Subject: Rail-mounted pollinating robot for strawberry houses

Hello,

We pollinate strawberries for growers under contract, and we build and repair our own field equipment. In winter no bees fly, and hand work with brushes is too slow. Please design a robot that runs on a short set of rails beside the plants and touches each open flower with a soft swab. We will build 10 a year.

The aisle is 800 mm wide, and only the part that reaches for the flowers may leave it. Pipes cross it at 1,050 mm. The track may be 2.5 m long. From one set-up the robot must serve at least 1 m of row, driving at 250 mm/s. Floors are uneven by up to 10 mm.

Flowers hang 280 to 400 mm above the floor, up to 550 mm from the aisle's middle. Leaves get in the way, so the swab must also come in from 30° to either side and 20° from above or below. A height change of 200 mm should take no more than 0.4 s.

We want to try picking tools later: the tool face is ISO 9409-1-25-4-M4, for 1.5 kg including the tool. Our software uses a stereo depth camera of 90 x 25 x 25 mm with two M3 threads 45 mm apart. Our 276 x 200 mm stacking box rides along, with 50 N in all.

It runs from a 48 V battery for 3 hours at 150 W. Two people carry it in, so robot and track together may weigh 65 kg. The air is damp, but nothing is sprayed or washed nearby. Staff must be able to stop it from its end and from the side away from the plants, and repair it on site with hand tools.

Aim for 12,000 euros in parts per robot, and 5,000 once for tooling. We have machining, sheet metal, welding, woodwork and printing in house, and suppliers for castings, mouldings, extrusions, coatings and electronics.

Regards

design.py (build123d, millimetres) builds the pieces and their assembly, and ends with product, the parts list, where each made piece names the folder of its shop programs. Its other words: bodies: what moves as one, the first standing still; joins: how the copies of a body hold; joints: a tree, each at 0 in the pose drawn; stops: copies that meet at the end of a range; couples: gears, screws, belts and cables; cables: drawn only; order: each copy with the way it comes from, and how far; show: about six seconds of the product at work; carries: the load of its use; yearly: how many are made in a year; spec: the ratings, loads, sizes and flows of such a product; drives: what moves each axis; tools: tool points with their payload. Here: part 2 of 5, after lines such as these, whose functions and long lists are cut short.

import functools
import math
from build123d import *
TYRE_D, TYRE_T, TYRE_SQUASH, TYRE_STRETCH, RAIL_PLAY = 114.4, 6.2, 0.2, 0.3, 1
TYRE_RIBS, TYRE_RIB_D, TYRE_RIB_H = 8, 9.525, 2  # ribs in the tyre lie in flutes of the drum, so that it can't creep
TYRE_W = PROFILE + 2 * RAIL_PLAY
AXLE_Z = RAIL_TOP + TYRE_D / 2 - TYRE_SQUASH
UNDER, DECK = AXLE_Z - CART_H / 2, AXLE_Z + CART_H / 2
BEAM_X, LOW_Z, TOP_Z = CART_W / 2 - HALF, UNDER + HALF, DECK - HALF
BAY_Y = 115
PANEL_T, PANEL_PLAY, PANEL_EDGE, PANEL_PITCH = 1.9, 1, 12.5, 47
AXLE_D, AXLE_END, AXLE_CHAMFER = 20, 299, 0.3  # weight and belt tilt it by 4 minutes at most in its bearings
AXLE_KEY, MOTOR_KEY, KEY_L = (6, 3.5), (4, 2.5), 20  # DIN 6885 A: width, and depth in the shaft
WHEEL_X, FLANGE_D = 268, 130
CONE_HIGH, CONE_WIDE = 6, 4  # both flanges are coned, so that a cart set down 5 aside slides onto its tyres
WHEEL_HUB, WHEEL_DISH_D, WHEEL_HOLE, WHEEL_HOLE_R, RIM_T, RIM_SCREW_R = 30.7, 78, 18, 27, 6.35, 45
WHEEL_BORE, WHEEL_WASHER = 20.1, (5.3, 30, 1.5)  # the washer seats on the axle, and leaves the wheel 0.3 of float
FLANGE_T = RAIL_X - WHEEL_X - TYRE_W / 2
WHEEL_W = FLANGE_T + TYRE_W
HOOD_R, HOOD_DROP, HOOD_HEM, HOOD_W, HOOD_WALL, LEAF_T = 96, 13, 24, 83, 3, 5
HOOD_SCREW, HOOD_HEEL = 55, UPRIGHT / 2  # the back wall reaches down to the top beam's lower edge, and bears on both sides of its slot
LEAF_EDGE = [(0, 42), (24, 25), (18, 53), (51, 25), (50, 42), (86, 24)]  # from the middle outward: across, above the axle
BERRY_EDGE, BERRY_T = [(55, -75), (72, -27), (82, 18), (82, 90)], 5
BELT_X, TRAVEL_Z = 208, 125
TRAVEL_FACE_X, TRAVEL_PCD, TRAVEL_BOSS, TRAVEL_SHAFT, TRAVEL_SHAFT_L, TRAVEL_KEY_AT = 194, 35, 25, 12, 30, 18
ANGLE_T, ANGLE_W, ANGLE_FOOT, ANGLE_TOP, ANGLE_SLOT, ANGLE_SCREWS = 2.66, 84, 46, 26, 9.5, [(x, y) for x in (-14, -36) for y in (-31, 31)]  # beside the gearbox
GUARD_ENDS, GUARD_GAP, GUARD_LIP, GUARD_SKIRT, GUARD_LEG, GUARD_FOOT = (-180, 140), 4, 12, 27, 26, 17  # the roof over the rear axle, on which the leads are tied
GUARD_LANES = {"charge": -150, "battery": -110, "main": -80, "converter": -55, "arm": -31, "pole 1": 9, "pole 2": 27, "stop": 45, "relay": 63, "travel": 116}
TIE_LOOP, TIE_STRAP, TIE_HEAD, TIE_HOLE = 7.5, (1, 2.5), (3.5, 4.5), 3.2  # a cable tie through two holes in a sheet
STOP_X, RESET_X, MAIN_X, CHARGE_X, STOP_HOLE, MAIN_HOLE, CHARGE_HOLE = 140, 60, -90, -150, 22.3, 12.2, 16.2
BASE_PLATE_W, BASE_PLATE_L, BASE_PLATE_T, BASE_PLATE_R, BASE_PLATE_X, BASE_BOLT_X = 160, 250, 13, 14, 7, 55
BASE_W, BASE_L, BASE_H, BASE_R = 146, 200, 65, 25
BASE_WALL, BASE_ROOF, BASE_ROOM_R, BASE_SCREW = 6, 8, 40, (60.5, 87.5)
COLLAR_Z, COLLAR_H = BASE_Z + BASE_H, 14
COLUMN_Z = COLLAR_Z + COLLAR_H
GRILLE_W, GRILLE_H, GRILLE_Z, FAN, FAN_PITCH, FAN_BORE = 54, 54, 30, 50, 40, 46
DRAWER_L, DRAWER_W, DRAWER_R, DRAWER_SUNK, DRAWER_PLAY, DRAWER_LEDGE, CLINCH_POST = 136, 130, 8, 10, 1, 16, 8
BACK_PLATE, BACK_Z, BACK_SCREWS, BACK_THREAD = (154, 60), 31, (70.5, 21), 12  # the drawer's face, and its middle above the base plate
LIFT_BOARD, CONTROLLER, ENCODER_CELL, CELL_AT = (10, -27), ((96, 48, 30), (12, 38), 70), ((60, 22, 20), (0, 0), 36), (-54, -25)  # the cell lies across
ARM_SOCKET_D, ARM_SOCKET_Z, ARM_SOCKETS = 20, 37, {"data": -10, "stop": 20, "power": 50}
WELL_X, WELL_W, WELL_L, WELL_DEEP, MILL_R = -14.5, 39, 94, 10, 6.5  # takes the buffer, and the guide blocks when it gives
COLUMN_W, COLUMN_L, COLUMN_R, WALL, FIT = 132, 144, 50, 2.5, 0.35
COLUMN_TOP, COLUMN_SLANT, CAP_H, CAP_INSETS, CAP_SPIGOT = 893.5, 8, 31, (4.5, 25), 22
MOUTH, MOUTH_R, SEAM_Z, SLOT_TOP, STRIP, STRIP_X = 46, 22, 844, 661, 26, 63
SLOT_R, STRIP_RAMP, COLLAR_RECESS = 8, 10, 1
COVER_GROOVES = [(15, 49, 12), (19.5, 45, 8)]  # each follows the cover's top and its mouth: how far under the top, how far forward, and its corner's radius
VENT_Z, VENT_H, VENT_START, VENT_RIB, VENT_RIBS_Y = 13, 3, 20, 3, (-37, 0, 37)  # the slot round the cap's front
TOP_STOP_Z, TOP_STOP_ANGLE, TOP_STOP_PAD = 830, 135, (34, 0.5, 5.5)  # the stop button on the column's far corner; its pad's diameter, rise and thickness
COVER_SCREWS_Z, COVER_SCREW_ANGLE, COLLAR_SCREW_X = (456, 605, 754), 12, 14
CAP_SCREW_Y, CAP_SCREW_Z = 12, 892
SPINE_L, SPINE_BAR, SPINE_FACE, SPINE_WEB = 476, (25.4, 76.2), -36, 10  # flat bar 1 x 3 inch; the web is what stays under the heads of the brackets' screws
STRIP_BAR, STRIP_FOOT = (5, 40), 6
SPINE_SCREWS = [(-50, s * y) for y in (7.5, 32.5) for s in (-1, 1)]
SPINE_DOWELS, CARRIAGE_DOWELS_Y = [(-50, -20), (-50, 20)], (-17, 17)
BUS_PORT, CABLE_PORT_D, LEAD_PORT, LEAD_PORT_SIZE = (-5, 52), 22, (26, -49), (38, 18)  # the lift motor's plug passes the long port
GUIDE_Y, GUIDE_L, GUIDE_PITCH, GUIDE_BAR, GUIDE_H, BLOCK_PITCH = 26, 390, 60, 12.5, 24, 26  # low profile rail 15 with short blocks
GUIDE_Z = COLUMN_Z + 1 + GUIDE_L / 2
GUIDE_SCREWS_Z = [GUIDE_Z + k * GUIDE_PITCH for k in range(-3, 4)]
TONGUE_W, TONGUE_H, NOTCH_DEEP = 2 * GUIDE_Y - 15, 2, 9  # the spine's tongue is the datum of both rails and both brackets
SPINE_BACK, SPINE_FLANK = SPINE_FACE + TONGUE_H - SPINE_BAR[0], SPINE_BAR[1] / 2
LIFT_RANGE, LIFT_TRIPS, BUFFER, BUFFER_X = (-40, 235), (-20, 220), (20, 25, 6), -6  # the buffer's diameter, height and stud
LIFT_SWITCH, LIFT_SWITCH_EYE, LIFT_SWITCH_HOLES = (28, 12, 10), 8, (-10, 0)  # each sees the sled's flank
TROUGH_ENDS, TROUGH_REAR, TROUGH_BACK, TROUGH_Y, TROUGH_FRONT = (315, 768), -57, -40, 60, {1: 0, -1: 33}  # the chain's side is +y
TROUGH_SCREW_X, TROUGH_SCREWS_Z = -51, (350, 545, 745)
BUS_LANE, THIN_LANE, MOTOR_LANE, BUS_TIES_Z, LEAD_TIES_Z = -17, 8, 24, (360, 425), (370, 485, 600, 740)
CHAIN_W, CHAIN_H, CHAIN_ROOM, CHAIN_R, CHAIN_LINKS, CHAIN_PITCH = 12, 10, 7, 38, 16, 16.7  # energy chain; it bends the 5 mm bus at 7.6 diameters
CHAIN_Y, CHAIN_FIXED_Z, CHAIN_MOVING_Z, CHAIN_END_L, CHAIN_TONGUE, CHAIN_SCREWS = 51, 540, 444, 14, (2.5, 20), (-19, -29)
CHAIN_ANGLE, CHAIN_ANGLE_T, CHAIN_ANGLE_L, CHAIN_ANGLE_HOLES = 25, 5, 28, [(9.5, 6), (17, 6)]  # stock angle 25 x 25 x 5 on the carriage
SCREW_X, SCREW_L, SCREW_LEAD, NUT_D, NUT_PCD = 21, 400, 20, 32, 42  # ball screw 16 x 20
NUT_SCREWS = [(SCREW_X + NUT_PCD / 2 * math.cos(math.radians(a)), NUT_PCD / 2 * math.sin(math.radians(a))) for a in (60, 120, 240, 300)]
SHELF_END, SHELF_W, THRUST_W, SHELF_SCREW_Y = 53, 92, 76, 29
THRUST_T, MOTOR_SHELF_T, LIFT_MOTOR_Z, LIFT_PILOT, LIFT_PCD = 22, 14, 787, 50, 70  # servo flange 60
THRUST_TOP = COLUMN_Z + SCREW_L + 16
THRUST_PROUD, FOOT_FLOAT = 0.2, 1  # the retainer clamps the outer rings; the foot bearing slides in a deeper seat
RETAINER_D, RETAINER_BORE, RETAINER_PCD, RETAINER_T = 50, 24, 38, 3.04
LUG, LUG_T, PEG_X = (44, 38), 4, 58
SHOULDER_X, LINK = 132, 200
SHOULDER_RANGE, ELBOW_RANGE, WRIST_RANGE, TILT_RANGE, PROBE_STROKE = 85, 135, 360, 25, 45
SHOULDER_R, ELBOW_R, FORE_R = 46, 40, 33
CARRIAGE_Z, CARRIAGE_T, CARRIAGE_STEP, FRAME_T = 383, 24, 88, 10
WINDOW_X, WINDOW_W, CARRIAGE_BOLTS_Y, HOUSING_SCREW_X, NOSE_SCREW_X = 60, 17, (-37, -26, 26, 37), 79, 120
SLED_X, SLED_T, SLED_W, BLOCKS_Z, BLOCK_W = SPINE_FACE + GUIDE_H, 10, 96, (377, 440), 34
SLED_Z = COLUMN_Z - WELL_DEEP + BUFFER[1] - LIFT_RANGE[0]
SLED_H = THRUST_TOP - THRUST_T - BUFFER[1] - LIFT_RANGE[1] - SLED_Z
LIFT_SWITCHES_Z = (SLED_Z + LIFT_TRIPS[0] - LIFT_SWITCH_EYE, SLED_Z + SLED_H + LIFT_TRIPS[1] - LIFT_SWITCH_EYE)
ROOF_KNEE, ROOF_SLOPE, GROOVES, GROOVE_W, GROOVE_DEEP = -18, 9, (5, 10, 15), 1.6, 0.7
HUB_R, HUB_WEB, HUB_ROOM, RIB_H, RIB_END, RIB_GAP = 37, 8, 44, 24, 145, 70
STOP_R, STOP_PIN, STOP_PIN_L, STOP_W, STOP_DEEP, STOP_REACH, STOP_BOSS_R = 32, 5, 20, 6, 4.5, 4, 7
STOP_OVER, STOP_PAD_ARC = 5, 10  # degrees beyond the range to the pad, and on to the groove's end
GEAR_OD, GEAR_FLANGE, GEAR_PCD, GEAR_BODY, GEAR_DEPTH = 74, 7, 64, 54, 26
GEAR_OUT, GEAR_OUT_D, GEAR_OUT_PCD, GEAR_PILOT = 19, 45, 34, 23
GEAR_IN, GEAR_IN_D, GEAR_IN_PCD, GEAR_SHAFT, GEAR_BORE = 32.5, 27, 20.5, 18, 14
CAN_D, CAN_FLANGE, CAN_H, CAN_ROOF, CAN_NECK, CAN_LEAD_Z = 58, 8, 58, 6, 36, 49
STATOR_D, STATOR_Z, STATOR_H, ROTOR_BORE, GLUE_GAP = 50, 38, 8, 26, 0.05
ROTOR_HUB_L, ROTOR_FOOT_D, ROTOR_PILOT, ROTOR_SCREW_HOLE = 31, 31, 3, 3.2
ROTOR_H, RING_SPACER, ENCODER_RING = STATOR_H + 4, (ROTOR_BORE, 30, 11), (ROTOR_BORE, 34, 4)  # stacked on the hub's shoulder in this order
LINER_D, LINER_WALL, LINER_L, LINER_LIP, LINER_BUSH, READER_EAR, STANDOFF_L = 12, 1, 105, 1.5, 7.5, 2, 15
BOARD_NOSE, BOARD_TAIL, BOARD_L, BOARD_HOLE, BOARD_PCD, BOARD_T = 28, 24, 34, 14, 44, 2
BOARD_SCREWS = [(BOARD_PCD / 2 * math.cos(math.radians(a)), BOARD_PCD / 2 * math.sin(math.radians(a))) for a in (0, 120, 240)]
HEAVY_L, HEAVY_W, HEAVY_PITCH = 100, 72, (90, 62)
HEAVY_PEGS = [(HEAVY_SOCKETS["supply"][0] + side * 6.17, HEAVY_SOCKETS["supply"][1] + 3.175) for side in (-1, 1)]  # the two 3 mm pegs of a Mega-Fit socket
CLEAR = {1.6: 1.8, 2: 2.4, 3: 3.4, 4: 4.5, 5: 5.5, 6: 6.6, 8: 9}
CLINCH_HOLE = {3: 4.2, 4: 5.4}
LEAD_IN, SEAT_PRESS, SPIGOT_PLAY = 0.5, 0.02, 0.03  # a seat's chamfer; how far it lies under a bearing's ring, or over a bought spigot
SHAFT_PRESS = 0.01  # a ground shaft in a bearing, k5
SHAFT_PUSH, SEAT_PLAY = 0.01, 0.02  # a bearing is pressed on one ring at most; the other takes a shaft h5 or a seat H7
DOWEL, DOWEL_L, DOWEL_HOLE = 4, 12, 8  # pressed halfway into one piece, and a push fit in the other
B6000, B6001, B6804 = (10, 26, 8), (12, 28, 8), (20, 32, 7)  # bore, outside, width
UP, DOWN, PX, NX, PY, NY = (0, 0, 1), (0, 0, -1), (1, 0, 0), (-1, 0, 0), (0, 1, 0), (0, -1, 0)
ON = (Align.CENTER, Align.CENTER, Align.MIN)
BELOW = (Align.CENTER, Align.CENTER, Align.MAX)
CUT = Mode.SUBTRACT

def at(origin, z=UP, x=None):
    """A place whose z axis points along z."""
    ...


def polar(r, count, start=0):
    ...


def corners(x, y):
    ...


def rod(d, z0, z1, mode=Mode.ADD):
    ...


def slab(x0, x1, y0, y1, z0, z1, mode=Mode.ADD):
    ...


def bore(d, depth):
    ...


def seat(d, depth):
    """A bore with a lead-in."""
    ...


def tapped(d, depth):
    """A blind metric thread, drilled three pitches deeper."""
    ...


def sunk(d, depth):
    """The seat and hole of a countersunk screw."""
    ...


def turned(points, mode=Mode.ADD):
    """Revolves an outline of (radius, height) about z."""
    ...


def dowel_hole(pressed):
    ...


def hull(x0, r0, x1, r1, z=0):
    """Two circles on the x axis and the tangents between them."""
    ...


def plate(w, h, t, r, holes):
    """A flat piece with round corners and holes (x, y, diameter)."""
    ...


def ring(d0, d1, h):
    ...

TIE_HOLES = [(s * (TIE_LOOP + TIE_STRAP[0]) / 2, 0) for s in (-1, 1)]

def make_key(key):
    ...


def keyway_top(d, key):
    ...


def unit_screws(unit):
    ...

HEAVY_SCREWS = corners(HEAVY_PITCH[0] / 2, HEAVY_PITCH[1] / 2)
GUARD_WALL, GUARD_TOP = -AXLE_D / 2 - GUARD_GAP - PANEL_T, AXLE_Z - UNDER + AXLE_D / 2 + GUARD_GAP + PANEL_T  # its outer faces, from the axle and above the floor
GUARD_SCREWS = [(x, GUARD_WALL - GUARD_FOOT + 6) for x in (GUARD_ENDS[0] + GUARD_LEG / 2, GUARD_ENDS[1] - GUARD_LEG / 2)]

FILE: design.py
WHEEL_SEAT = TYRE_D / 2 - TYRE_T
WHEEL_KEYWAY = keyway_top(AXLE_D, AXLE_KEY)
FLUTES = polar(WHEEL_SEAT - TYRE_RIB_H + TYRE_RIB_D / 2, TYRE_RIBS, 180 / TYRE_RIBS)


WHEEL_OUTLINE = [(WHEEL_BORE / 2 + LEAD_IN, 0), (FLANGE_D / 2 - 1, 0), (FLANGE_D / 2, 1), (FLANGE_D / 2, FLANGE_T - CONE_WIDE), (FLANGE_D / 2 - CONE_HIGH, FLANGE_T), (WHEEL_SEAT, FLANGE_T),
                 (WHEEL_SEAT, WHEEL_W - 1), (WHEEL_SEAT - 1, WHEEL_W), (WHEEL_DISH_D / 2, WHEEL_W), (WHEEL_DISH_D / 2, WHEEL_HUB), (WHEEL_BORE / 2, WHEEL_HUB), (WHEEL_BORE / 2, LEAD_IN)]
RIM_SCREWS, RIM_THREAD, WHEEL_HOLES = polar(RIM_SCREW_R, 4, 45), 12, polar(WHEEL_HOLE_R, 6, 30)


def make_wheel():
    with BuildPart() as part:
        turned(WHEEL_OUTLINE)
        slab(0, WHEEL_KEYWAY, -AXLE_KEY[0] / 2, AXLE_KEY[0] / 2, 0, WHEEL_HUB, CUT)
        with Locations(*FLUTES):
            rod(TYRE_RIB_D, FLANGE_T, WHEEL_W, CUT)
        with Locations(*WHEEL_HOLES):
            rod(WHEEL_HOLE, 0, WHEEL_HUB, CUT)
        with Locations(*[(x, y, WHEEL_W) for x, y in RIM_SCREWS]):
            tapped(4, RIM_THREAD)
    return part.part


RIM_BORE = WHEEL_DISH_D - 6


def make_wheel_rim():
    with BuildPart() as part:
        turned([(RIM_BORE / 2, 0), (FLANGE_D / 2 - CONE_HIGH, 0), (FLANGE_D / 2, CONE_WIDE), (FLANGE_D / 2, RIM_T), (RIM_BORE / 2, RIM_T)])
        with Locations(*RIM_SCREWS):
            rod(CLEAR[4], 0, RIM_T, CUT)
    return part.part


def make_tyre():
    """As it is moulded: smaller inside and out, so that it has its diameter once it is stretched onto the drum."""
    inside = 2 * WHEEL_SEAT - TYRE_STRETCH
    outside = math.sqrt(TYRE_D**2 - (2 * WHEEL_SEAT) ** 2 + inside**2)
    with BuildPart() as part:
        rod(outside, 0, TYRE_W)
        with BuildSketch():
            Circle(inside / 2)
            with Locations(*FLUTES):
                Circle(TYRE_RIB_D / 2, mode=CUT)
        extrude(amount=TYRE_W, mode=CUT)
    return part.part


def make_hood():
    """Seen from outside, x runs along the cart and y up from the axle; z = 0 lies on the frame."""
    edge = [(-x, y) for x, y in LEAF_EDGE[:0:-1]] + LEAF_EDGE
    screws = [(s * HOOD_SCREW, TOP_Z - AXLE_Z) for s in (-1, 1)]
    with BuildPart() as part:
        with Locations((0, -HOOD_DROP)):
            rod(2 * HOOD_R, 0, HOOD_W)
            fillet(part.edges().filter_by(GeomType.CIRCLE).sort_by(Axis.Z)[-1], 1.5)
            rod(2 * (HOOD_R - HOOD_WALL), HOOD_WALL, HOOD_W - LEAF_T, CUT)
        with BuildSketch():
            with Locations((0, -HOOD_DROP)):
                Circle(HOOD_R - HOOD_WALL)
            with Locations((0, HOOD_HEEL)):
                Rectangle(2 * HOOD_R, HOOD_R, align=(Align.CENTER, Align.MIN), mode=CUT)
        extrude(amount=HOOD_WALL, mode=CUT)
        slab(-HOOD_R, HOOD_R, -2 * HOOD_R, HOOD_HEM, 0, HOOD_W, CUT)
        with BuildSketch(Plane.XY.offset(HOOD_W - LEAF_T)):
            Polygon(*edge[::-1], (edge[0][0], 0), (edge[-1][0], 0), align=None)
        extrude(amount=LEAF_T, mode=CUT)
        with Locations(*screws):
            rod(10, 0, 8)
            rod(5, 0, 8, CUT)
    return part.part


def make_berry_plate():
    with BuildPart() as part:
        with BuildSketch() as outline:
            Polygon(*BERRY_EDGE, *[(-x, y) for x, y in BERRY_EDGE[::-1]], align=None)
            fillet(outline.vertices().sort_by(Axis.Y)[:2], 9)
            fillet([v for v in outline.vertices() if abs(v.Y - BERRY_EDGE[1][1]) < 0.1], 200)
            with Locations((0, -HOOD_DROP)):
                Circle(HOOD_R - HOOD_WALL - 0.5, mode=Mode.INTERSECT)
        extrude(amount=BERRY_T)
    return part.part


# ================================================================ Travel drive and electrics
def make_motor_angle():
    """Its foot lies on z = 0, and the motor seats on x = 0 from the foot's side."""
    high = TRAVEL_Z - UNDER
    with BuildPart() as part:
        with BuildSketch(Plane.XZ) as side:
            Polygon((-ANGLE_FOOT, 0), (ANGLE_T, 0), (ANGLE_T, high + ANGLE_TOP), (0, high + ANGLE_TOP), (0, ANGLE_T), (-ANGLE_FOOT, ANGLE_T), align=None)
            fillet(side.vertices().sort_by_distance((0, ANGLE_T))[0], ANGLE_T)
            fillet(side.vertices().sort_by_distance((ANGLE_T, 0))[0], 2 * ANGLE_T)
        extrude(amount=ANGLE_W / 2, both=True)
        with Locations(at((ANGLE_T, 0, high), PX)):
            bore(TRAVEL_BOSS + 0.3, ANGLE_T)
            with Locations(*polar(TRAVEL_PCD / 2, 4, 45)):
                bore(CLEAR[4], ANGLE_T)
        with BuildSketch():
            with Locations(*ANGLE_SCREWS):
                SlotOverall(ANGLE_SLOT, CLEAR[4], rotation=90)  # the slots tighten the belt
        extrude(amount=ANGLE_T, mode=CUT)
    return part.part


def make_travel_motor():
    with BuildPart() as part:
        for d, z0, z1 in ((42, -50, 0), (41, -117, -50), (42, -142, -117), (38, -156, -142), (TRAVEL_BOSS, 0, 2.5)):  # gearbox, motor, brake, encoder, boss
            rod(d, z0, z1)
        rod(TRAVEL_SHAFT + 0.2, -8, 2.5, CUT)
        with Locations(*polar(TRAVEL_PCD / 2, 4, 45)):
            bore(4, 8)
    return part.part


MOTOR_KEY_SEAT = at((TRAVEL_SHAFT / 2 - MOTOR_KEY[1], 0, TRAVEL_KEY_AT), PX, UP)


def make_travel_motor_shaft():
    with BuildPart() as part:
        rod(TRAVEL_SHAFT, -7.8, TRAVEL_SHAFT_L)
        with Locations(MOTOR_KEY_SEAT):
            add(make_key(MOTOR_KEY), mode=CUT)
    return part.part


def bent_section(points, bends):
    """The section of a bent sheet; bends holds each bend's inner and outer corner, and the inner radius is one thickness."""
    with BuildSketch() as section:
        Polygon(*points, align=None)
        for inner, outer in bends:
            fillet(section.vertices().sort_by_distance(points[inner])[0], PANEL_T)
            fillet(section.vertices().sort_by_distance(points[outer])[0], 2 * PANEL_T)
    return section.sketch


def make_axle_guard():
    """Its two feet lie on z = 0, and the axle runs along x over y = 0."""
    (x0, x1), wall, top, t = GUARD_ENDS, GUARD_WALL, GUARD_TOP, PANEL_T
    outline = [(wall - GUARD_FOOT, 0), (wall + t, 0), (wall + t, top - t), (GUARD_LIP, top - t), (GUARD_LIP, top), (wall, top), (wall, t), (wall - GUARD_FOOT, t)]
    with BuildPart() as part:
        extrude(Plane.YZ.offset(x0) * bent_section(outline, [(6, 1), (2, 5)]), x1 - x0, dir=PX)
        with BuildSketch(Plane.XZ):
            with Locations(((x0 + x1) / 2, 0)):
                RectangleRounded(x1 - x0 - 2 * GUARD_LEG, 2 * (top - GUARD_SKIRT), 5)
        extrude(amount=GUARD_FOOT - wall, mode=CUT)
        with Locations(*GUARD_SCREWS):
            rod(CLEAR[4], 0, t, CUT)
        with Locations(*[(x, 0, top) for x in GUARD_LANES.values()]), Locations(*TIE_HOLES):
            bore(TIE_HOLE, t)
    return part.part


def make_unit(unit, fins=0):
    """A cased unit with two M4 threads in its base and a terminal strip at each end of its top."""
    (w, d, h), _, pitch = unit
    with BuildPart() as part:
        add(plate(w, d, h, 5, []))
        if fins:
            with Locations((0, 0, h)), GridLocations(1, d / (fins + 1), 1, fins):
                Box(w - 44, d / (fins + 1) / 2, 10, mode=CUT)
        with Locations((-w / 2 + 9, 0, h), (w / 2 - 9, 0, h)):
            Box(10, d - 14, 8, mode=CUT)
        with Locations(*[at((s * pitch / 2, 0, 0), DOWN) for s in (-1, 1)]):
            bore(4, 8)
    return part.part


def make_panel_device(stem, front, behind):
    """Its flange (diameter, height) sits on the panel at z = 0; stem and body (diameter, length) lie behind it."""
    with BuildPart() as part:
        rod(front[0], 0, front[1])
        rod(stem[0], -stem[1], 0)
        rod(behind[0], -stem[1] - behind[1], -stem[1])
    return part.part


def make_stop_button():
    with BuildPart() as part:
        add(make_panel_device((22, 13), (29.5, 11), (21, 34)))
        rod(18, 11, 20)
        rod(40, 20, 36)
        fillet(part.edges().sort_by(Axis.Z)[-1], 8)
    return part.part


def make_main_switch():
    with BuildPart() as part:
        with Locations((0, 0, -PANEL_T)):
            Box(20, 36, 38, align=BELOW)
        rod(12, -PANEL_T, 8)
        rod(5, 8, 24)
    return part.part


def make_panel_socket(d):
    with BuildPart() as part:
        rod(d + 3, -PANEL_T - 2.5, -PANEL_T)
        rod(d, -PANEL_T - 12, 9.6)
        with Locations(*polar(d / 4 - 0.2, 3)):
            rod(2.2, 0, 9.6, CUT)  # sleeves, not pins: nothing live can be touched
    return part.part


def make_proximity_switch(d, length):
    with BuildPart() as part:
        rod(d, -length, 0)
        chamfer(part.edges().filter_by(GeomType.CIRCLE), 0.5)
    return part.part


def make_heavy_drive_board():
    return plate(HEAVY_L, HEAVY_W, BOARD_T, 4, [(x, y, 3.2) for x, y in HEAVY_SCREWS] + [(x, y, 3) for x, y in HEAVY_PEGS])


# ================================================================ Arm base and column
def column_outline(inset=0, plane=Plane.XY):
    with BuildSketch(plane) as outline:
        RectangleRounded(COLUMN_W - 2 * inset, COLUMN_L - 2 * inset, COLUMN_R - inset)
    return outline.sketch


def column_solid(inset, z0, z1):
    with BuildPart() as part:
        extrude(column_outline(inset, Plane.XY.offset(z0)), z1 - z0)
    return part.part


def collar_screws(z, inset=0):
    """The seats of a pair of screws in the column's rear corners, and of a pair on its flanks."""
    a = math.radians(COVER_SCREW_ANGLE)
    rear = [at((COLUMN_R - COLUMN_W / 2 - (COLUMN_R - inset) * math.sin(a), s * (COLUMN_L / 2 - COLUMN_R + (COLUMN_R - inset) * math.cos(a)), z), (-math.sin(a), s * math.cos(a), 0)) for s in (-1, 1)]
    return rear + [at((COLLAR_SCREW_X, s * (COLUMN_L / 2 - inset), z), (0, s, 0)) for s in (-1, 1)]


COVER_THREAD = 7
BASE_BOLTS = [(BASE_PLATE_X + x, y) for x, y in corners(BASE_BOLT_X, BAY_Y)]
LIFT_BOARD_SCREWS = [(LIFT_BOARD[0] + x, LIFT_BOARD[1] + y) for x, y in HEAVY_SCREWS]
BASE_UNIT_SCREWS = unit_screws(CONTROLLER) + [(CELL_AT[0], CELL_AT[1] + s * ENCODER_CELL[2] / 2) for s in (-1, 1)]
BASE_SUNK, DRAWER_END = 7, DRAWER_L - BASE_W / 2  # counterbores under the base plate


def drawer_way(end, width):
    """A way for the drawer, which runs out of the base's back."""
    start = -BASE_W / 2 - 20
    with BuildSketch() as way:
        with Locations(((start + end) / 2, 0)):
            RectangleRounded(end - start, width + 2 * DRAWER_PLAY, DRAWER_R + 2)
    return way.sketch


def drawer_channel():
    return drawer_way(DRAWER_END + 2 * DRAWER_PLAY, DRAWER_W)


def base_hatch():
    return drawer_way(25 - BASE_W / 2, DRAWER_W)


def base_room():
    with BuildSketch() as room:
        RectangleRounded(BASE_W - 2 * BASE_WALL, BASE_L - 2 * BASE_WALL, BASE_ROOM_R)
    return room.sketch


def make_base_plate():
    with BuildPart() as part:
        with Locations((BASE_PLATE_X, 0)):
            add(plate(BASE_PLATE_W, BASE_PLATE_L, BASE_PLATE_T, BASE_PLATE_R, []))
        extrude(Plane.XY.offset(BASE_PLATE_T) * drawer_channel(), -DRAWER_SUNK, mode=CUT)
        extrude(drawer_way(DRAWER_END - DRAWER_R, DRAWER_W - 2 * DRAWER_LEDGE), BASE_PLATE_T, mode=CUT)  # clears the screws under the drawer
        for points, d in ((BASE_BOLTS, CLEAR[6]), (corners(*BASE_SCREW), CLEAR[5])):
            with Locations(*points):
                rod(d, 0, BASE_PLATE_T, CUT)
        with Locations(*corners(*BASE_SCREW)):
            rod(10, 0, BASE_SUNK, CUT)
    return part.part


FAN_SCREWS = [(s * FAN_PITCH / 2, s * FAN_PITCH / 2) for s in (-1, 1)]
BASE_THREAD, BUFFER_THREAD = 12, 10
GRILLE_R, PEG_D, PEG_L = 4, 5, 6
BASE_BACK = at((-BASE_W / 2, 0, BACK_Z), NX)
ARM_SOCKET_SEATS = {name: at((-BASE_W / 2 - PANEL_T, y, ARM_SOCKET_Z), NX) for name, y in ARM_SOCKETS.items()}


def buffer_well():
    with BuildSketch() as well:
        with Locations((WELL_X, 0)):
            RectangleRounded(WELL_W, WELL_L, MILL_R)
    return well.sketch


def lead_port():
    with BuildSketch() as port:
        with Locations(LEAD_PORT):
            RectangleRounded(*LEAD_PORT_SIZE, MILL_R)
    return port.sketch


def make_base_housing():
    top = BASE_H + COLLAR_H
    with BuildPart() as part:
        add(plate(BASE_W, BASE_L, BASE_H, BASE_R, []))
        add(column_solid(WALL + FIT, BASE_H, top))
        for room in (base_room(), base_hatch()):
            extrude(room, BASE_H - BASE_ROOF, mode=CUT)
        extrude(lead_port(), top, mode=CUT)
        with Locations(*[at((x, y, 0), DOWN) for x, y in corners(*BASE_SCREW)]):
            tapped(5, BASE_THREAD)
        for points, d, depth in ((SPINE_SCREWS, CLEAR[6], 30), ([BUS_PORT, (SCREW_X, 0)], CABLE_PORT_D, 30), ([(BUFFER_X, 0)], BUFFER[2], 30), ([(PEG_X, 0)], PEG_D, PEG_L + 1)):
            with Locations(*[(x, y, top) for x, y in points]):
                bore(d, depth)
        with Locations((SCREW_X, 0, top)):
            seat(B6000[1] + SEAT_PLAY, B6000[2] + FOOT_FLOAT)
        extrude(Plane.XY.offset(top) * buffer_well(), -WELL_DEEP, mode=CUT)
        with Locations(*[(x, y, top) for x, y in SPINE_DOWELS]):
            dowel_hole(pressed=True)
        with Locations(BASE_BACK), Locations(*corners(*BACK_SCREWS)):
            bore(4, BACK_THREAD)
        with Locations(*collar_screws(BASE_H + COLLAR_H / 2, WALL + FIT)):
            tapped(3, COVER_THREAD)
        with Locations(at((0, -BASE_L / 2, GRILLE_Z), NY)):
            bore(FAN_BORE, BASE_WALL + 1)
            with Locations(*FAN_SCREWS):
                bore(CLEAR[4], BASE_WALL + 1)
            with Locations((0, 0, -PANEL_T)):
                add(plate(GRILLE_W + 0.6, GRILLE_H + 0.6, PANEL_T, GRILLE_R, []), mode=CUT)
    return part.part


def make_back_plate():
    """The drawer that shuts the base's hatch and carries its sockets, board and controller; it lies as in the base housing"""
    back, low, top, t = -BASE_W / 2, -DRAWER_SUNK, BACK_Z + BACK_PLATE[1] / 2, PANEL_T
    outline = [(DRAWER_END, low), (DRAWER_END, low + t), (back, low + t), (back, top), (back - t, top), (back - t, low)]
    with BuildPart() as part:
        extrude(Plane.XZ * bent_section(outline, [(2, 5)]), DRAWER_W / 2, both=True)
        fillet(part.edges().filter_by(Axis.Z).group_by(Axis.X)[-1], DRAWER_R)
        with Locations(BASE_BACK):
            add(plate(*BACK_PLATE, t, GRILLE_R, [(x, y, CLEAR[4]) for x, y in corners(*BACK_SCREWS)]))
        with Locations(*ARM_SOCKET_SEATS.values()):
            bore(ARM_SOCKET_D + 0.2, t)
        for points, d in ((LIFT_BOARD_SCREWS, CLINCH_HOLE[3]), (BASE_UNIT_SCREWS, CLEAR[4])):
            with Locations(*points):
                rod(d, low, low + t, CUT)
    return part.part


def make_grille():
    with BuildPart() as part:
        add(plate(GRILLE_W, GRILLE_H, PANEL_T, GRILLE_R, [(x, y, CLEAR[4]) for x, y in FAN_SCREWS]))
        with BuildSketch():
            for side in (-1, 1):  # two rows of slanted slots
                with Locations(*[(side * 10, side * (y * 6.5 - 15)) for y in range(5)]):
                    SlotOverall(21, 2.4, rotation=-42)
        extrude(amount=PANEL_T, mode=CUT)
    return part.part


def make_fan():
    with BuildPart() as part:
        add(plate(FAN, FAN, 10, 4, [(0, 0, 47), *[(x, y, 4) for x, y in corners(FAN_PITCH / 2, FAN_PITCH / 2)]]))
        rod(24, 0, 10)
        with PolarLocations(17.5, 3):
            Box(14, 3, 1.5, align=ON)
        with Locations((0, 0, 6)), PolarLocations(17, 7), Locations(Rot(35, 0, 0)):
            Box(11, 9, 0.8)
    return part.part


def make_collar():
    with BuildPart() as part:
        add(column_solid(0, 0, COLLAR_H - 0.4))
        add(column_solid(WALL, 0, COLLAR_H), mode=CUT)
        slab(COLUMN_W / 2 - COLLAR_RECESS, COLUMN_W, -STRIP, STRIP, 0, COLLAR_H, CUT)  # the strip's recess runs on through the collar
        with Locations(*collar_screws(COLLAR_H / 2)):
            sunk(3, WALL + 1)
    return part.part


SHELF_SCREWS_Z = (THRUST_TOP - THRUST_T / 2, LIFT_MOTOR_Z - MOTOR_SHELF_T / 2)
SPINE_THREAD, GUIDE_THREAD, FLANK_THREAD, SPINE_HEADS = 15, 10, 8, 11
COVER_SCREW_X, COVER_SCREW_Y = collar_screws(0)[0].position.X, COLUMN_L / 2 - 2


def trough_screws(side):
    """Their threads' mouths on a flank of the spine."""
    return [at((TROUGH_SCREW_X, side * SPINE_FLANK, z - COLUMN_Z), (0, side, 0)) for z in TROUGH_SCREWS_Z]


def make_spine():
    with BuildPart() as part:
        slab(SPINE_BACK, SPINE_FACE, -SPINE_FLANK, SPINE_FLANK, 0, SPINE_L)
        slab(SPINE_FACE, SPINE_FACE + TONGUE_H, -TONGUE_W / 2, TONGUE_W / 2, 0, SPINE_L)
        with Locations(*[at((x, y, 0), DOWN) for x, y in SPINE_SCREWS]):
            tapped(6, SPINE_THREAD)
        with Locations(*[at((x, y, 0), DOWN) for x, y in SPINE_DOWELS]):
            dowel_hole(pressed=False)
        with Locations(*[at((SPINE_FACE, s * GUIDE_Y, z - COLUMN_Z), PX) for z in GUIDE_SCREWS_Z for s in (-1, 1)]):
            tapped(4, GUIDE_THREAD)
        with Locations(*[at((SPINE_BACK, s * SHELF_SCREW_Y, z - COLUMN_Z), NX) for z in SHELF_SCREWS_Z for s in (-1, 1)]):
            bore(CLEAR[6], SPINE_BAR[0])
            bore(SPINE_HEADS, SPINE_FACE - SPINE_WEB - SPINE_BACK)
        with Locations(*trough_screws(-1), *trough_screws(1)):
            tapped(4, FLANK_THREAD)
    return part.part


def on_trough(side, x, z):
    """A place on the inner face of a trough's outer leg; its y axis is upright."""
    return at((x, side * TROUGH_Y, z - COLUMN_Z), (0, -side, 0))


def chain_screws(end):
    return [end * at((CHAIN_TONGUE[0], 0, z), PX) for z in CHAIN_SCREWS]


CHAIN_FIXED = Pos(TROUGH_BACK, CHAIN_Y, CHAIN_FIXED_Z - COLUMN_Z)
LIFT_SWITCHES = [at((SLED_X + SLED_T / 2, -TROUGH_Y, z - COLUMN_Z), PY, UP) for z in LIFT_SWITCHES_Z]
LIFT_SWITCH_SCREWS = [switch * Pos(x, 0) for switch in LIFT_SWITCHES for x in LIFT_SWITCH_HOLES]
TROUGH_TIES = {1: [on_trough(1, BUS_LANE, z) for z in BUS_TIES_Z], -1: [on_trough(-1, x, z) for x in (THIN_LANE, MOTOR_LANE) for z in LEAD_TIES_Z]}
# The seats of the clinch nuts, each on the face away from its screw's head
TROUGH_NUTS = {side: [on_trough(side, COVER_SCREW_X, z) for z in COVER_SCREWS_Z] + [screw * at((0, 0, -PANEL_T - grip), DOWN) for screw in screws]
               for side, screws, grip in ((1, chain_screws(CHAIN_FIXED), CHAIN_TONGUE[0]), (-1, LIFT_SWITCH_SCREWS, 0))}


def trough(side):
    t, (z0, z1) = PANEL_T, TROUGH_ENDS
    outline = [(TROUGH_REAR, SPINE_FLANK), (TROUGH_BACK, SPINE_FLANK), (TROUGH_BACK, TROUGH_Y), (TROUGH_FRONT[side], TROUGH_Y),
               (TROUGH_FRONT[side], TROUGH_Y + t), (TROUGH_BACK - t, TROUGH_Y + t), (TROUGH_BACK - t, SPINE_FLANK + t), (TROUGH_REAR, SPINE_FLANK + t)]
    with BuildPart() as part:
        extrude(Pos(0, 0, z0 - COLUMN_Z) * bent_section([(x, side * y) for x, y in outline], [(6, 1), (2, 5)]), z1 - z0, dir=UP)
        with Locations(*trough_screws(side)):
            rod(CLEAR[4], 0, t, CUT)
        with Locations(*TROUGH_NUTS[side]):
            bore(CLINCH_HOLE[3], t)
        with Locations(*TROUGH_TIES[side]), Locations(*TIE_HOLES):
            bore(TIE_HOLE, t)
    return part.part


def make_chain_trough():
    return trough(1)


def make_lead_trough():
    return trough(-1)


def make_chain_end():
    """The chain leaves it upward at z = 0, and its tongue lies on x = 0."""
    with BuildPart() as part:
        slab(0, CHAIN_H, -CHAIN_W / 2, CHAIN_W / 2, -CHAIN_END_L, 0)
        with Locations((CHAIN_H / 2, 0)):
            Box(CHAIN_ROOM, CHAIN_ROOM, CHAIN_END_L, align=BELOW, mode=CUT)
        slab(0, CHAIN_TONGUE[0], -CHAIN_W / 2, CHAIN_W / 2, -CHAIN_END_L - CHAIN_TONGUE[1], -CHAIN_END_L)
        with Locations(*chain_screws(Location())):
            sunk(3, CHAIN_TONGUE[0])
    return part.part

CHAIN_MOVING_X = TROUGH_BACK + 2 * CHAIN_R
CHAIN_ANGLE_AT = at((CHAIN_MOVING_X, CHAIN_Y + CHAIN_W / 2 - CHAIN_ANGLE_L, CARRIAGE_Z + CARRIAGE_T), PY, NX)
CHAIN_ANGLE_SCREWS = [at((x, CHAIN_ANGLE_T, z), PY) for x, z in CHAIN_ANGLE_HOLES]
CHAIN_ANGLE_THREADS = [at((0, CHAIN_MOVING_Z + z - CARRIAGE_Z - CARRIAGE_T, CHAIN_ANGLE_L - CHAIN_W / 2), NX) for z in CHAIN_SCREWS]


def make_chain_angle():
    """Its foot lies on y = 0, and the chain's moving end on x = 0."""
    with BuildPart() as part:
        slab(0, CHAIN_ANGLE, 0, CHAIN_ANGLE_T, 0, CHAIN_ANGLE_L)
        slab(0, CHAIN_ANGLE_T, 0, CHAIN_ANGLE, 0, CHAIN_ANGLE_L)
        for places, d in ((CHAIN_ANGLE_SCREWS, CLEAR[3]), (CHAIN_ANGLE_THREADS, 3)):
            with Locations(*places):
                bore(d, CHAIN_ANGLE_T)
    return part.part


def make_lift_switch():
    """It senses through its top, at the +x end."""
    with BuildPart() as part:
        add(plate(*LIFT_SWITCH, 1, []))
        with Locations(*[(x, 0, LIFT_SWITCH[2]) for x in LIFT_SWITCH_HOLES]):
            CounterBoreHole(1.6, 3, 4)
    return part.part


def guide_bar(length, play):
    w, waist = 7.5 + play, 5.5 + play
    flank = [(w, 0), (w, 5.5), (waist, 7.2), (waist, 8.5), (w, 10.2), (w, GUIDE_BAR + play)]
    with BuildPart() as part:
        with BuildSketch(Plane.YZ):
            Polygon(*flank, *[(-x, y) for x, y in flank[::-1]], align=None)
        extrude(amount=length / 2, both=True)
    return part.part


def make_guide_rail():
    with BuildPart() as part:
        add(guide_bar(GUIDE_L, 0))
        with Locations(*[(z - GUIDE_Z, 0, GUIDE_BAR) for z in GUIDE_SCREWS_Z]):
            CounterBoreHole(2.25, 3.75, 5.3)
    return part.part


BLOCK_SCREWS = [(0, s * BLOCK_PITCH / 2) for s in (-1, 1)]


def make_guide_block():
    with BuildPart() as part:
        slab(-11.5, 11.5, -BLOCK_W / 2, BLOCK_W / 2, 4.5, GUIDE_H)
        slab(-20, 20, -16.5, 16.5, 4.5, GUIDE_H - 1.2)
        add(guide_bar(42, 0.15), mode=CUT)
        with Locations(*[(x, y, GUIDE_H) for x, y in BLOCK_SCREWS]):
            bore(4, 6)
    return part.part


def make_ball_screw():
    with BuildPart() as part:
        for d, z0, z1 in ((10 + SHAFT_PRESS, -11, 0), (16, 0, SCREW_L), (12 - SHAFT_PUSH, SCREW_L, SCREW_L + 15), (12, SCREW_L + 15, SCREW_L + 26), (10, SCREW_L + 26, SCREW_L + 41)):
            rod(d, z0, z1)
    return part.part


def make_ball_nut():
    with BuildPart() as part:
        rod(53, 0, 10)
        Box(38, 53, 20, mode=Mode.INTERSECT)
        rod(NUT_D, -35, 0)
        rod(16, -35, 10, CUT)
        with Locations(*[(x - SCREW_X, y, 10) for x, y in NUT_SCREWS]):
            bore(CLEAR[4], 10)
    return part.part


SHELF_THREAD, RETAINER_THREAD = 17, 9
RETAINER_SCREWS = [(SCREW_X + x, y) for x, y in polar(RETAINER_PCD / 2, 3)]
LIFT_MOTOR_SCREWS = [(SCREW_X + x, y) for x, y in polar(LIFT_PCD / 2, 4, 45)]
LUGS = [(LUG[0], s * LUG[1]) for s in (-1, 1)]


def shelf_screws(thickness):
    return [at((SPINE_FACE, s * SHELF_SCREW_Y, -thickness / 2), NX) for s in (-1, 1)]


def shelf(thickness, width):
    """A plate that stands out from the spine; its top is z = 0."""
    with BuildPart() as part:
        slab(SPINE_FACE, SHELF_END, -width / 2, width / 2, -thickness, 0)
        fillet(part.edges().filter_by(Axis.Z).group_by(Axis.X)[-1], 4)
        with Locations((SPINE_FACE, 0, -thickness)):
            add(plate(2 * NOTCH_DEEP, TONGUE_W + SPIGOT_PLAY, thickness, MILL_R, []), mode=CUT)
        with Locations(*shelf_screws(thickness)):
            tapped(6, SHELF_THREAD)
    return part.part


def make_thrust_bracket():
    with BuildPart() as part:
        add(shelf(THRUST_T, THRUST_W))
        with Locations((SCREW_X, 0)):
            seat(B6001[1] + SEAT_PLAY, 2 * B6001[2] - THRUST_PROUD)
            bore(RETAINER_BORE, THRUST_T)
        with Locations(*RETAINER_SCREWS):
            tapped(4, RETAINER_THREAD)
        with Locations(at((BUFFER_X, 0, -THRUST_T), DOWN)):
            tapped(BUFFER[2], BUFFER_THREAD + 1)
    return part.part


def make_motor_bracket():
    with BuildPart() as part:
        add(shelf(MOTOR_SHELF_T, SHELF_W))
        with Locations((SCREW_X, 0)):
            seat(LIFT_PILOT + SPIGOT_PLAY, MOTOR_SHELF_T)
        for points, d in ((LIFT_MOTOR_SCREWS, 5), (LUGS, 3)):
            with Locations(*points):
                bore(d, MOTOR_SHELF_T)
    return part.part


def make_bearing_retainer():
    with BuildPart() as part:
        add(ring(RETAINER_BORE, RETAINER_D, RETAINER_T))
        with Locations(*polar(RETAINER_PCD / 2, 3)):
            rod(CLEAR[4], 0, RETAINER_T, CUT)
    return part.part


def make_lift_motor():
    with BuildPart() as part:
        add(plate(60, 60, 102, 5, []))
        with Locations(*polar(LIFT_PCD / 2 + 3, 4, 45)):
            rod(17, 7, 102, CUT)
        with Locations(*polar(LIFT_PCD / 2, 4, 45)):
            rod(CLEAR[5], 0, 7, CUT)
        rod(LIFT_PILOT, -3, 0)
        rod(14.2, -3, 20, CUT)
    return part.part


def make_lift_motor_shaft():
    with BuildPart() as part:
        rod(14, -30, 19.8)
    return part.part


def make_coupling():
    with BuildPart() as part:
        rod(30, 0, 35)
        rod(10, 0, 15, CUT)
        rod(14, 15, 35, CUT)
        for z in (11, 23):  # the spider between the two clamp hubs
            with Locations((0, 0, z)):
                add(ring(28, 30, 1), mode=CUT)
    return part.part


def make_buffer(d, height, stud):
    with BuildPart() as part:
        rod(d, 0, height)
        rod(stud, -BUFFER_THREAD, 0)
    return part.part


# The column's covers are printed; heights from the collar's top.
TOP_PLANE = Plane(Pos(0, 0, COLUMN_TOP - COLUMN_Z) * Rot(0, COLUMN_SLANT, 0))
CAP_SCREWS = [at((-COLUMN_W / 2, s * CAP_SCREW_Y, CAP_SCREW_Z - COLUMN_Z), NX) for s in (-1, 1)]
COVER_SCREWS = [at((COVER_SCREW_X, s * COVER_SCREW_Y, z - COLUMN_Z), (0, s, 0)) for z in COVER_SCREWS_Z for s in (-1, 1)]
TOP_STOP = Pos(COLUMN_R - COLUMN_W / 2, COLUMN_L / 2 - COLUMN_R, TOP_STOP_Z - COLUMN_Z) * Rot(0, 0, TOP_STOP_ANGLE) * at((COLUMN_R + TOP_STOP_PAD[1], 0, 0), PX)


def mouth(play=0):
    """The opening in the white cover's front, which flares out at the top."""
    top, r, y = COLUMN_TOP - COLUMN_Z - 4.5, MOUTH_R + play, MOUTH - play
    with BuildPart() as part:
        with BuildSketch(Plane.YZ):
            with Locations((0, -1)):
                Rectangle(2 * y, top + 20, align=(Align.CENTER, Align.MIN))
            with Locations((0, top - MOUTH_R)):
                Rectangle(2 * (y + r), r + 10, align=(Align.CENTER, Align.MIN))
            with Locations((-y - r, top - MOUTH_R), (y + r, top - MOUTH_R)):
                Circle(r, mode=CUT)
        extrude(amount=COLUMN_W)
    return part.part


def inside_groove(drop, front, radius):
    """All of the column that lies under and behind one edge of a groove."""
    def under_top(x):
        return x, COLUMN_TOP - COLUMN_Z - drop - x * math.tan(math.radians(COLUMN_SLANT))

    with BuildPart() as part:
        with BuildSketch(Plane.XZ) as side:
            Polygon((-COLUMN_W, -1), (front, -1), under_top(front), under_top(-COLUMN_W), align=None)
            fillet(side.vertices().sort_by_distance(under_top(front))[0], radius)
        extrude(amount=COLUMN_L, both=True)
    return part.part


def make_column_cover():
    with BuildPart() as part:
        add(column_solid(0, 0, COLUMN_TOP))
        add(column_solid(WALL, 0, COLUMN_TOP), mode=CUT)
        split(bisect_by=TOP_PLANE, keep=Keep.BOTTOM)
        add(mouth(), mode=CUT)
        for drop, front, radius in COVER_GROOVES:
            with BuildPart(mode=CUT):
                add(inside_groove(drop, front, radius))
                add(inside_groove(drop + GROOVE_W, front - GROOVE_W, radius - GROOVE_W), mode=CUT)
                add(column_solid(GROOVE_DEEP, -1, COLUMN_TOP), mode=CUT)
        with Locations(*COVER_SCREWS):
            rod(8, TROUGH_Y + PANEL_T - COVER_SCREW_Y, -0.5)  # bosses reach the troughs
            sunk(3, COVER_SCREW_Y - TROUGH_Y)
            rod(7, 0, WALL, CUT)
        with Locations(*[(SPINE_BACK - 0.2, s * 15, COVER_SCREWS_Z[-1] - COLUMN_Z) for s in (-1, 1)]):  # two ribs pass a blow on the stop button to the spine
            Box(SPINE_BACK + COLUMN_W / 2 - 1, WALL, 30, align=(Align.MAX, Align.CENTER, Align.CENTER))
        with Locations(*CAP_SCREWS):
            bore(3.2, WALL)
        with Locations(TOP_STOP):
            rod(TOP_STOP_PAD[0], -TOP_STOP_PAD[2], 0)
            bore(STOP_HOLE, TOP_STOP_PAD[2])
    return part.part


def make_column_front():
    slot_top, seam, shelf_top = (z - COLUMN_Z for z in (SLOT_TOP, SEAM_Z, LIFT_MOTOR_Z))
    with BuildPart() as part:
        add(column_solid(0, slot_top, seam))
        add(column_solid(WALL, slot_top, seam), mode=CUT)
        slab(SHELF_END + 2, STRIP_X + 1, -STRIP, STRIP, slot_top, slot_top + 6)
        slab(0, COLUMN_W, 0.3 - MOUTH, MOUTH - 0.3, 0, seam, Mode.INTERSECT)
        with BuildSketch(Plane.YZ.offset(STRIP_X - 3)) as strip:  # the strip between the carriage's two slots
            Rectangle(2 * STRIP, slot_top, align=(Align.CENTER, Align.MIN))
            with Locations((0, slot_top - SLOT_R)):
                Rectangle(2 * (STRIP + SLOT_R), SLOT_R + 1, align=(Align.CENTER, Align.MIN))
            with Locations(*[(s * (STRIP + SLOT_R), slot_top - SLOT_R) for s in (-1, 1)]):
                Circle(SLOT_R, mode=CUT)
        extrude(strip.sketch, 3)
        with BuildPart():  # the strip rises to the front on a ramp, which leaves no edge to catch a finger
            with BuildSketch(Plane.XZ):
                Polygon((STRIP_X, slot_top - STRIP_RAMP), (COLUMN_W / 2, slot_top), (STRIP_X, slot_top), align=None)
            extrude(amount=STRIP, both=True)
            add(column_solid(0, 0, seam), mode=Mode.INTERSECT)
        slab(SHELF_END + 2, STRIP_X - 3, -STRIP, STRIP, 0, slot_top)
        slab(SHELF_END + 2, STRIP_X - 3, 4 - STRIP, STRIP - 4, STRIP_FOOT, slot_top, CUT)  # bed of the stiffening bar
        with Locations((PEG_X, 0)):
            rod(PEG_D - 0.5, -PEG_L, 0)
        for x, y in LUGS:
            slab(x - 5, SHELF_END + 7, y - 5, y + 5, shelf_top, shelf_top + LUG_T)
        with Locations(*[(x, y, shelf_top + LUG_T) for x, y in LUGS]):
            bore(CLEAR[3], LUG_T)
    return part.part


STRIP_BAR_L = SLOT_TOP - COLUMN_Z - STRIP_FOOT - 2


def make_strip_bar():
    """Stiffens the strip between the slots against a hand"""
    with BuildPart() as part:
        Box(*STRIP_BAR, STRIP_BAR_L, align=ON)
    return part.part


def make_column_cap():
    seam, inner = SEAM_Z - COLUMN_Z + 0.4, 2 * WALL + FIT
    with BuildPart() as part:
        add(column_solid(0, seam, COLUMN_TOP))
        add(mouth(0.3), mode=Mode.INTERSECT)
        add(column_solid(WALL + FIT, COLUMN_TOP - COLUMN_Z - CAP_SPIGOT, COLUMN_TOP))
        split(bisect_by=TOP_PLANE, keep=Keep.BOTTOM)
        extrude(column_outline(0.8, TOP_PLANE), 1.5)
        loft([column_outline(CAP_INSETS[0], TOP_PLANE.offset(1.5)), column_outline(CAP_INSETS[1], TOP_PLANE.offset(CAP_H).move(Pos(-4, 0, 0)))], ruled=True)
        with BuildPart(mode=CUT):
            add(column_solid(inner, seam - 1, COLUMN_TOP))
            split(bisect_by=TOP_PLANE.offset(-1), keep=Keep.BOTTOM)
            loft([column_outline(inner + 1.5, TOP_PLANE.offset(-1)), column_outline(CAP_INSETS[1] + 1.5, TOP_PLANE.offset(CAP_H - WALL).move(Pos(-4, 0, 0)))], ruled=True)
        with BuildSketch(TOP_PLANE.offset(VENT_Z)):
            with Locations((VENT_START, 0)):
                Rectangle(COLUMN_W, COLUMN_L, align=(Align.MIN, Align.CENTER))
            with Locations(*[(0, y) for y in VENT_RIBS_Y]):
                Rectangle(2 * COLUMN_W, VENT_RIB, mode=CUT)
        extrude(amount=VENT_H, mode=CUT)
        with Locations(*CAP_SCREWS):
            rod(7, -11, -WALL - FIT)
            bore(2.3, 11)
    return part.part


# ================================================================ Carriage
SLED_HOLES = [(s * GUIDE_Y + across, z + along) for s in (-1, 1) for z in BLOCKS_Z for along, across in BLOCK_SCREWS]
SLED_HEADS, SLED_SUNK, CARRIAGE_THREAD, NUT_THREAD = {4: 7.5, 5: 9.5}, {4: 4.5, 5: 5.5}, 14, 12
BOLTS_Z, SLED_DATUM = CARRIAGE_Z + CARRIAGE_T / 2, GUIDE_Y - BLOCK_W / 2


def make_sled():
    """The plate on the four guide blocks: x across the column, y up from its lower edge, z away from the blocks."""
    with BuildPart() as part:
        slab(-SLED_W / 2, SLED_W / 2, 0, SLED_H, 0, SLED_T)
        slab(1 - SLED_DATUM, SLED_DATUM, 0, SLED_H, -TONGUE_H, 0)  # bears on the flanks of one rail's blocks
        with Locations(*[(x, BOLTS_Z - SLED_Z, SLED_T) for x in CARRIAGE_DOWELS_Y]):
            bore(DOWEL + SEAT_PLAY, SLED_T)
        with Locations(*[(x, z - SLED_Z, SLED_T) for x, z in SLED_HOLES]):
            bore(CLEAR[4], SLED_T)
            bore(SLED_HEADS[4], SLED_SUNK[4])
        with Locations(*[at((x, BOLTS_Z - SLED_Z, 0), DOWN) for x in CARRIAGE_BOLTS_Y]):
            bore(CLEAR[5], SLED_T)
            bore(SLED_HEADS[5], SLED_SUNK[5])
    return part.part


def stop_groove(x, travel):
    end = travel + STOP_OVER + STOP_PAD_ARC
    with BuildSketch() as groove:
        SlotArc(Edge.make_circle(STOP_R, Plane((x, 0, 0)), -end, end), STOP_W)
    return groove.sketch


def stop_pads(x, travel, z):
    """The two ends of a stop groove in a plate whose underside lies at z."""
    return [Pos(x, 0, z) * Rot(0, 0, s * (travel + STOP_OVER + STOP_PAD_ARC)) * Pos(STOP_R, 0) for s in (-1, 1)]


def make_stop_pad():
    with BuildPart() as part:
        rod(STOP_W - GLUE_GAP, 0, STOP_DEEP)
    return part.part


def gear_seat(x, travel):
    """Cuts the seat of a reducer into a plate that lies on z = 0, and under it the groove for the stop pin."""
    with Locations((x, 0, FRAME_T)):
        seat(GEAR_BODY + SPIGOT_PLAY, FRAME_T)
        with Locations(*polar(GEAR_PCD / 2, 8)):
            bore(3, FRAME_T)
    extrude(stop_groove(x, travel), STOP_DEEP, dir=UP, mode=CUT)


HUB_PILOT, HUB_RECESS, LINER_HOLE = 0.8, (GEAR_SHAFT + 1, 2.3), LINER_D + 0.1


def hub_face(top):
    """The face that a reducer's output sits on: pilot, room for its shaft, the liner's seat with its shoulder, bolt circle, and the room under it."""
    rod(GEAR_PILOT - 0.04, top, top + HUB_PILOT)
    with Locations((0, 0, top + HUB_PILOT)):
        bore(*HUB_RECESS)
        bore(LINER_HOLE, HUB_PILOT + HUB_WEB - LINER_LIP)
        bore(LINER_D - 2 * LINER_WALL, HUB_WEB + 1)
        with Locations(*polar(GEAR_OUT_PCD / 2, 8)):
            bore(CLEAR[3], HUB_WEB + 1)
    rod(HUB_ROOM, 0, top - HUB_WEB, CUT)


def side_screws(r0, r1, places, z, inset=0):
    """Seats on both flanks of a link that tapers from radius r0 to r1."""
    lean = math.asin((r0 - r1) / LINK)
    return [at((x - inset * math.sin(lean), s * ((r0 - x * math.sin(lean)) / math.cos(lean) - inset * math.cos(lean)), z), (math.sin(lean), s * math.cos(lean), 0)) for x in places for s in (-1, 1)]


CARRIAGE_R, CARRIAGE_REAR = SHOULDER_R - WALL - FIT, SLED_X + SLED_T
WINDOW_L = 2 * STRIP + 6
CARRIAGE_DOWELS = [at((CARRIAGE_REAR, y, CARRIAGE_T / 2), NX) for y in CARRIAGE_DOWELS_Y]
CARRIAGE_ANGLE_SCREWS, ANGLE_THREAD = [tuple((CHAIN_ANGLE_AT * screw).position)[:2] for screw in CHAIN_ANGLE_SCREWS], 9


def housing_screws(base, inset=0):
    """base: the height of the carriage's underside. The third screw, on the far flank, keeps the cover from tipping"""
    return side_screws(SHOULDER_R, SHOULDER_R, [HOUSING_SCREW_X], base + CARRIAGE_T / 2, inset) + [at((NOSE_SCREW_X, SHOULDER_R - inset, base + FRAME_T / 2), PY)]


def make_carriage():
    with BuildPart() as part:
        slab(CARRIAGE_REAR, SHOULDER_X, -CARRIAGE_R, CARRIAGE_R, 0, FRAME_T)
        with Locations((SHOULDER_X, 0)):
            rod(2 * CARRIAGE_R, 0, FRAME_T)
        slab(CARRIAGE_REAR, CARRIAGE_STEP, -CARRIAGE_R, CARRIAGE_R, 0, CARRIAGE_T)
        with Locations((WINDOW_X, 0)):
            add(plate(WINDOW_W, WINDOW_L, CARRIAGE_T, 5.5, []), mode=CUT)
        with Locations((SCREW_X, 0, CARRIAGE_T)):
            seat(NUT_D + SPIGOT_PLAY, CARRIAGE_T)
        with Locations(*[(x, y, CARRIAGE_T) for x, y in NUT_SCREWS]):
            tapped(4, NUT_THREAD)
        with Locations(*[at((CARRIAGE_REAR, y, CARRIAGE_T / 2), NX) for y in CARRIAGE_BOLTS_Y]):
            tapped(5, CARRIAGE_THREAD)
        with Locations(*CARRIAGE_DOWELS):
            dowel_hole(pressed=True)
        with Locations(*housing_screws(0, WALL + FIT)):
            tapped(3, COVER_THREAD)
        with Locations(*[(x, y, CARRIAGE_T) for x, y in CARRIAGE_ANGLE_SCREWS]):
            tapped(3, ANGLE_THREAD)
        gear_seat(SHOULDER_X, SHOULDER_RANGE)
    return part.part


# ================================================================ Shoulder and elbow drive
def make_reducer_housing():
    with BuildPart() as part:
        rod(GEAR_BODY, -GEAR_DEPTH, GEAR_OUT - 1)
        chamfer(part.edges().filter_by(GeomType.CIRCLE), 0.8)
        rod(GEAR_OD, 0, GEAR_FLANGE)
        with Locations(*polar(GEAR_PCD / 2, 8)):
            rod(3.5, 0, GEAR_FLANGE, CUT)
        rod(GEAR_OUT_D + 0.9, 2, GEAR_OUT, CUT)  # the output turns in here, on its crossed rollers
        rod(GEAR_SHAFT + 0.9, -GEAR_DEPTH, 2, CUT)
    return part.part


def make_reducer_output():
    with BuildPart() as part:
        rod(GEAR_OUT_D, 2.3, GEAR_OUT)
        chamfer(part.edges().filter_by(GeomType.CIRCLE), 0.5)
        with Locations((0, 0, GEAR_OUT)):
            bore(GEAR_PILOT, 1)
            bore(GEAR_SHAFT + 0.9, GEAR_OUT)
            with Locations(*polar(GEAR_OUT_PCD / 2, 8)):
                bore(3, 4.5)
    return part.part


def make_reducer_input():
    with BuildPart() as part:
        rod(GEAR_SHAFT, -GEAR_IN, GEAR_OUT + 1)
        rod(GEAR_IN_D, -GEAR_IN, -GEAR_DEPTH - 0.4)
        rod(GEAR_BORE, -GEAR_IN, GEAR_OUT + 1, CUT)
        with Locations(*polar(GEAR_IN_PCD / 2, 6)):
            rod(3, -GEAR_IN, 4.5 - GEAR_IN, CUT)
    return part.part


CAN_BORES = [(GEAR_BODY + SPIGOT_PLAY, GEAR_DEPTH + 1), (STATOR_D + GLUE_GAP, STATOR_Z + STATOR_H), (STATOR_D - 2, CAN_H - CAN_ROOF), (CAN_NECK, CAN_H)]  # diameter, depth from the seat
CAN_LEAD_D, LEAD_BUSH = 5.5, (4.5, 5.55, 5)


def make_motor_housing():
    with BuildPart() as part:
        rod(GEAR_OD, 0, CAN_FLANGE)
        rod(CAN_D, 0, CAN_H)
        for d, depth in CAN_BORES:
            rod(d, 0, depth, CUT)
        chamfer(part.edges().group_by(Axis.Z)[0].sort_by(SortBy.RADIUS)[0], 0.5)
        with Locations(*polar(GEAR_PCD / 2, 8)):
            rod(CLEAR[3], 0, CAN_FLANGE, CUT)
        with Locations(*BOARD_SCREWS):
            rod(3, CAN_H - CAN_ROOF, CAN_H, CUT)
        with Locations(at((-CAN_D / 2, 0, CAN_LEAD_Z), NX)):
            bore(CAN_LEAD_D, 8)
    return part.part


ROTOR_SEAT = STATOR_Z - 2 - GEAR_IN


def make_rotor_hub():
    with BuildPart() as part:
        rod(ROTOR_FOOT_D, -ROTOR_PILOT, ROTOR_SEAT)
        rod(ROTOR_BORE - GLUE_GAP, ROTOR_SEAT, ROTOR_HUB_L)
        chamfer(part.edges().sort_by(Axis.Z)[-1], 0.4)
        rod(GEAR_IN_D + SPIGOT_PLAY, -ROTOR_PILOT, 0, CUT)
        rod(GEAR_BORE, 0, ROTOR_HUB_L, CUT)
        with Locations(*polar(GEAR_IN_PCD / 2, 6)):
            rod(ROTOR_SCREW_HOLE, 0, ROTOR_HUB_L, CUT)
    return part.part


def make_ring_spacer():
    return ring(*RING_SPACER)


def make_stator():
    with BuildPart() as part:
        add(ring(35, STATOR_D, STATOR_H))
        with Locations((0, 0, -4)):
            add(ring(37.6, STATOR_D - 3.2, STATOR_H + 8))
        with Locations((0, 0, -4), (0, 0, STATOR_H + 4)), PolarLocations(21, 18):
            Box(7, 0.8, 6, mode=CUT)  # between the coils
    return part.part


def make_rotor():
    with BuildPart() as part:
        add(ring(ROTOR_BORE, 33.8, ROTOR_H))
        with PolarLocations(16.9, 20):
            Box(4, 0.5, ROTOR_H, align=ON, mode=CUT)  # between the magnets
    return part.part


def make_encoder_reader():
    with BuildPart() as part:
        add(ring(35, 54, 8))
        with Locations(*BOARD_SCREWS):
            rod(12, READER_EAR, 8, CUT)
            rod(3.2, 0, READER_EAR, CUT)
        add(ring(35, 37, 8))
    return part.part


def make_cable_liner():
    return ring(LINER_D - 2 * LINER_WALL, LINER_D, LINER_L)


def make_liner_bush():
    with BuildPart() as part:
        rod(LINER_D - 2 * LINER_WALL + 0.2, -5, 0)
        rod(LINER_D + 0.5, 0, 1)
        rod(LINER_BUSH, -5, 1, CUT)
    return part.part


def make_liner_guide():
    """Centres the liner's top in the board; its flange lies under z = 0."""
    with BuildPart() as part:
        rod(BOARD_HOLE + 6, -1, 0)
        rod(BOARD_HOLE - GLUE_GAP, 0, BOARD_T + 1)
        rod(LINER_D + 0.2, -1, BOARD_T + 1, CUT)
    return part.part


def make_drive_board():
    with BuildPart() as part:
        extrude(hull(-BOARD_L, BOARD_TAIL, 0, BOARD_NOSE), BOARD_T)
        rod(BOARD_HOLE, 0, BOARD_T, CUT)
        with Locations(*BOARD_SCREWS):
            rod(3.2, 0, BOARD_T, CUT)
    return part.part


# ================================================================ Links
def roof(x, top, drop=0):
    """All that lies under the top of a tower whose joint is at x: level behind the knee, falling toward the nose."""
    z, knee = top - drop, x + ROOF_KNEE
    with BuildPart() as part:
        with BuildSketch(Plane.XZ):
            Polygon((x - 300, -10), (knee + 80, -10), (knee + 80, z - 80 * math.tan(math.radians(ROOF_SLOPE))), (knee, z), (x - 300, z), align=None)
        extrude(amount=60, both=True)
    return part.part
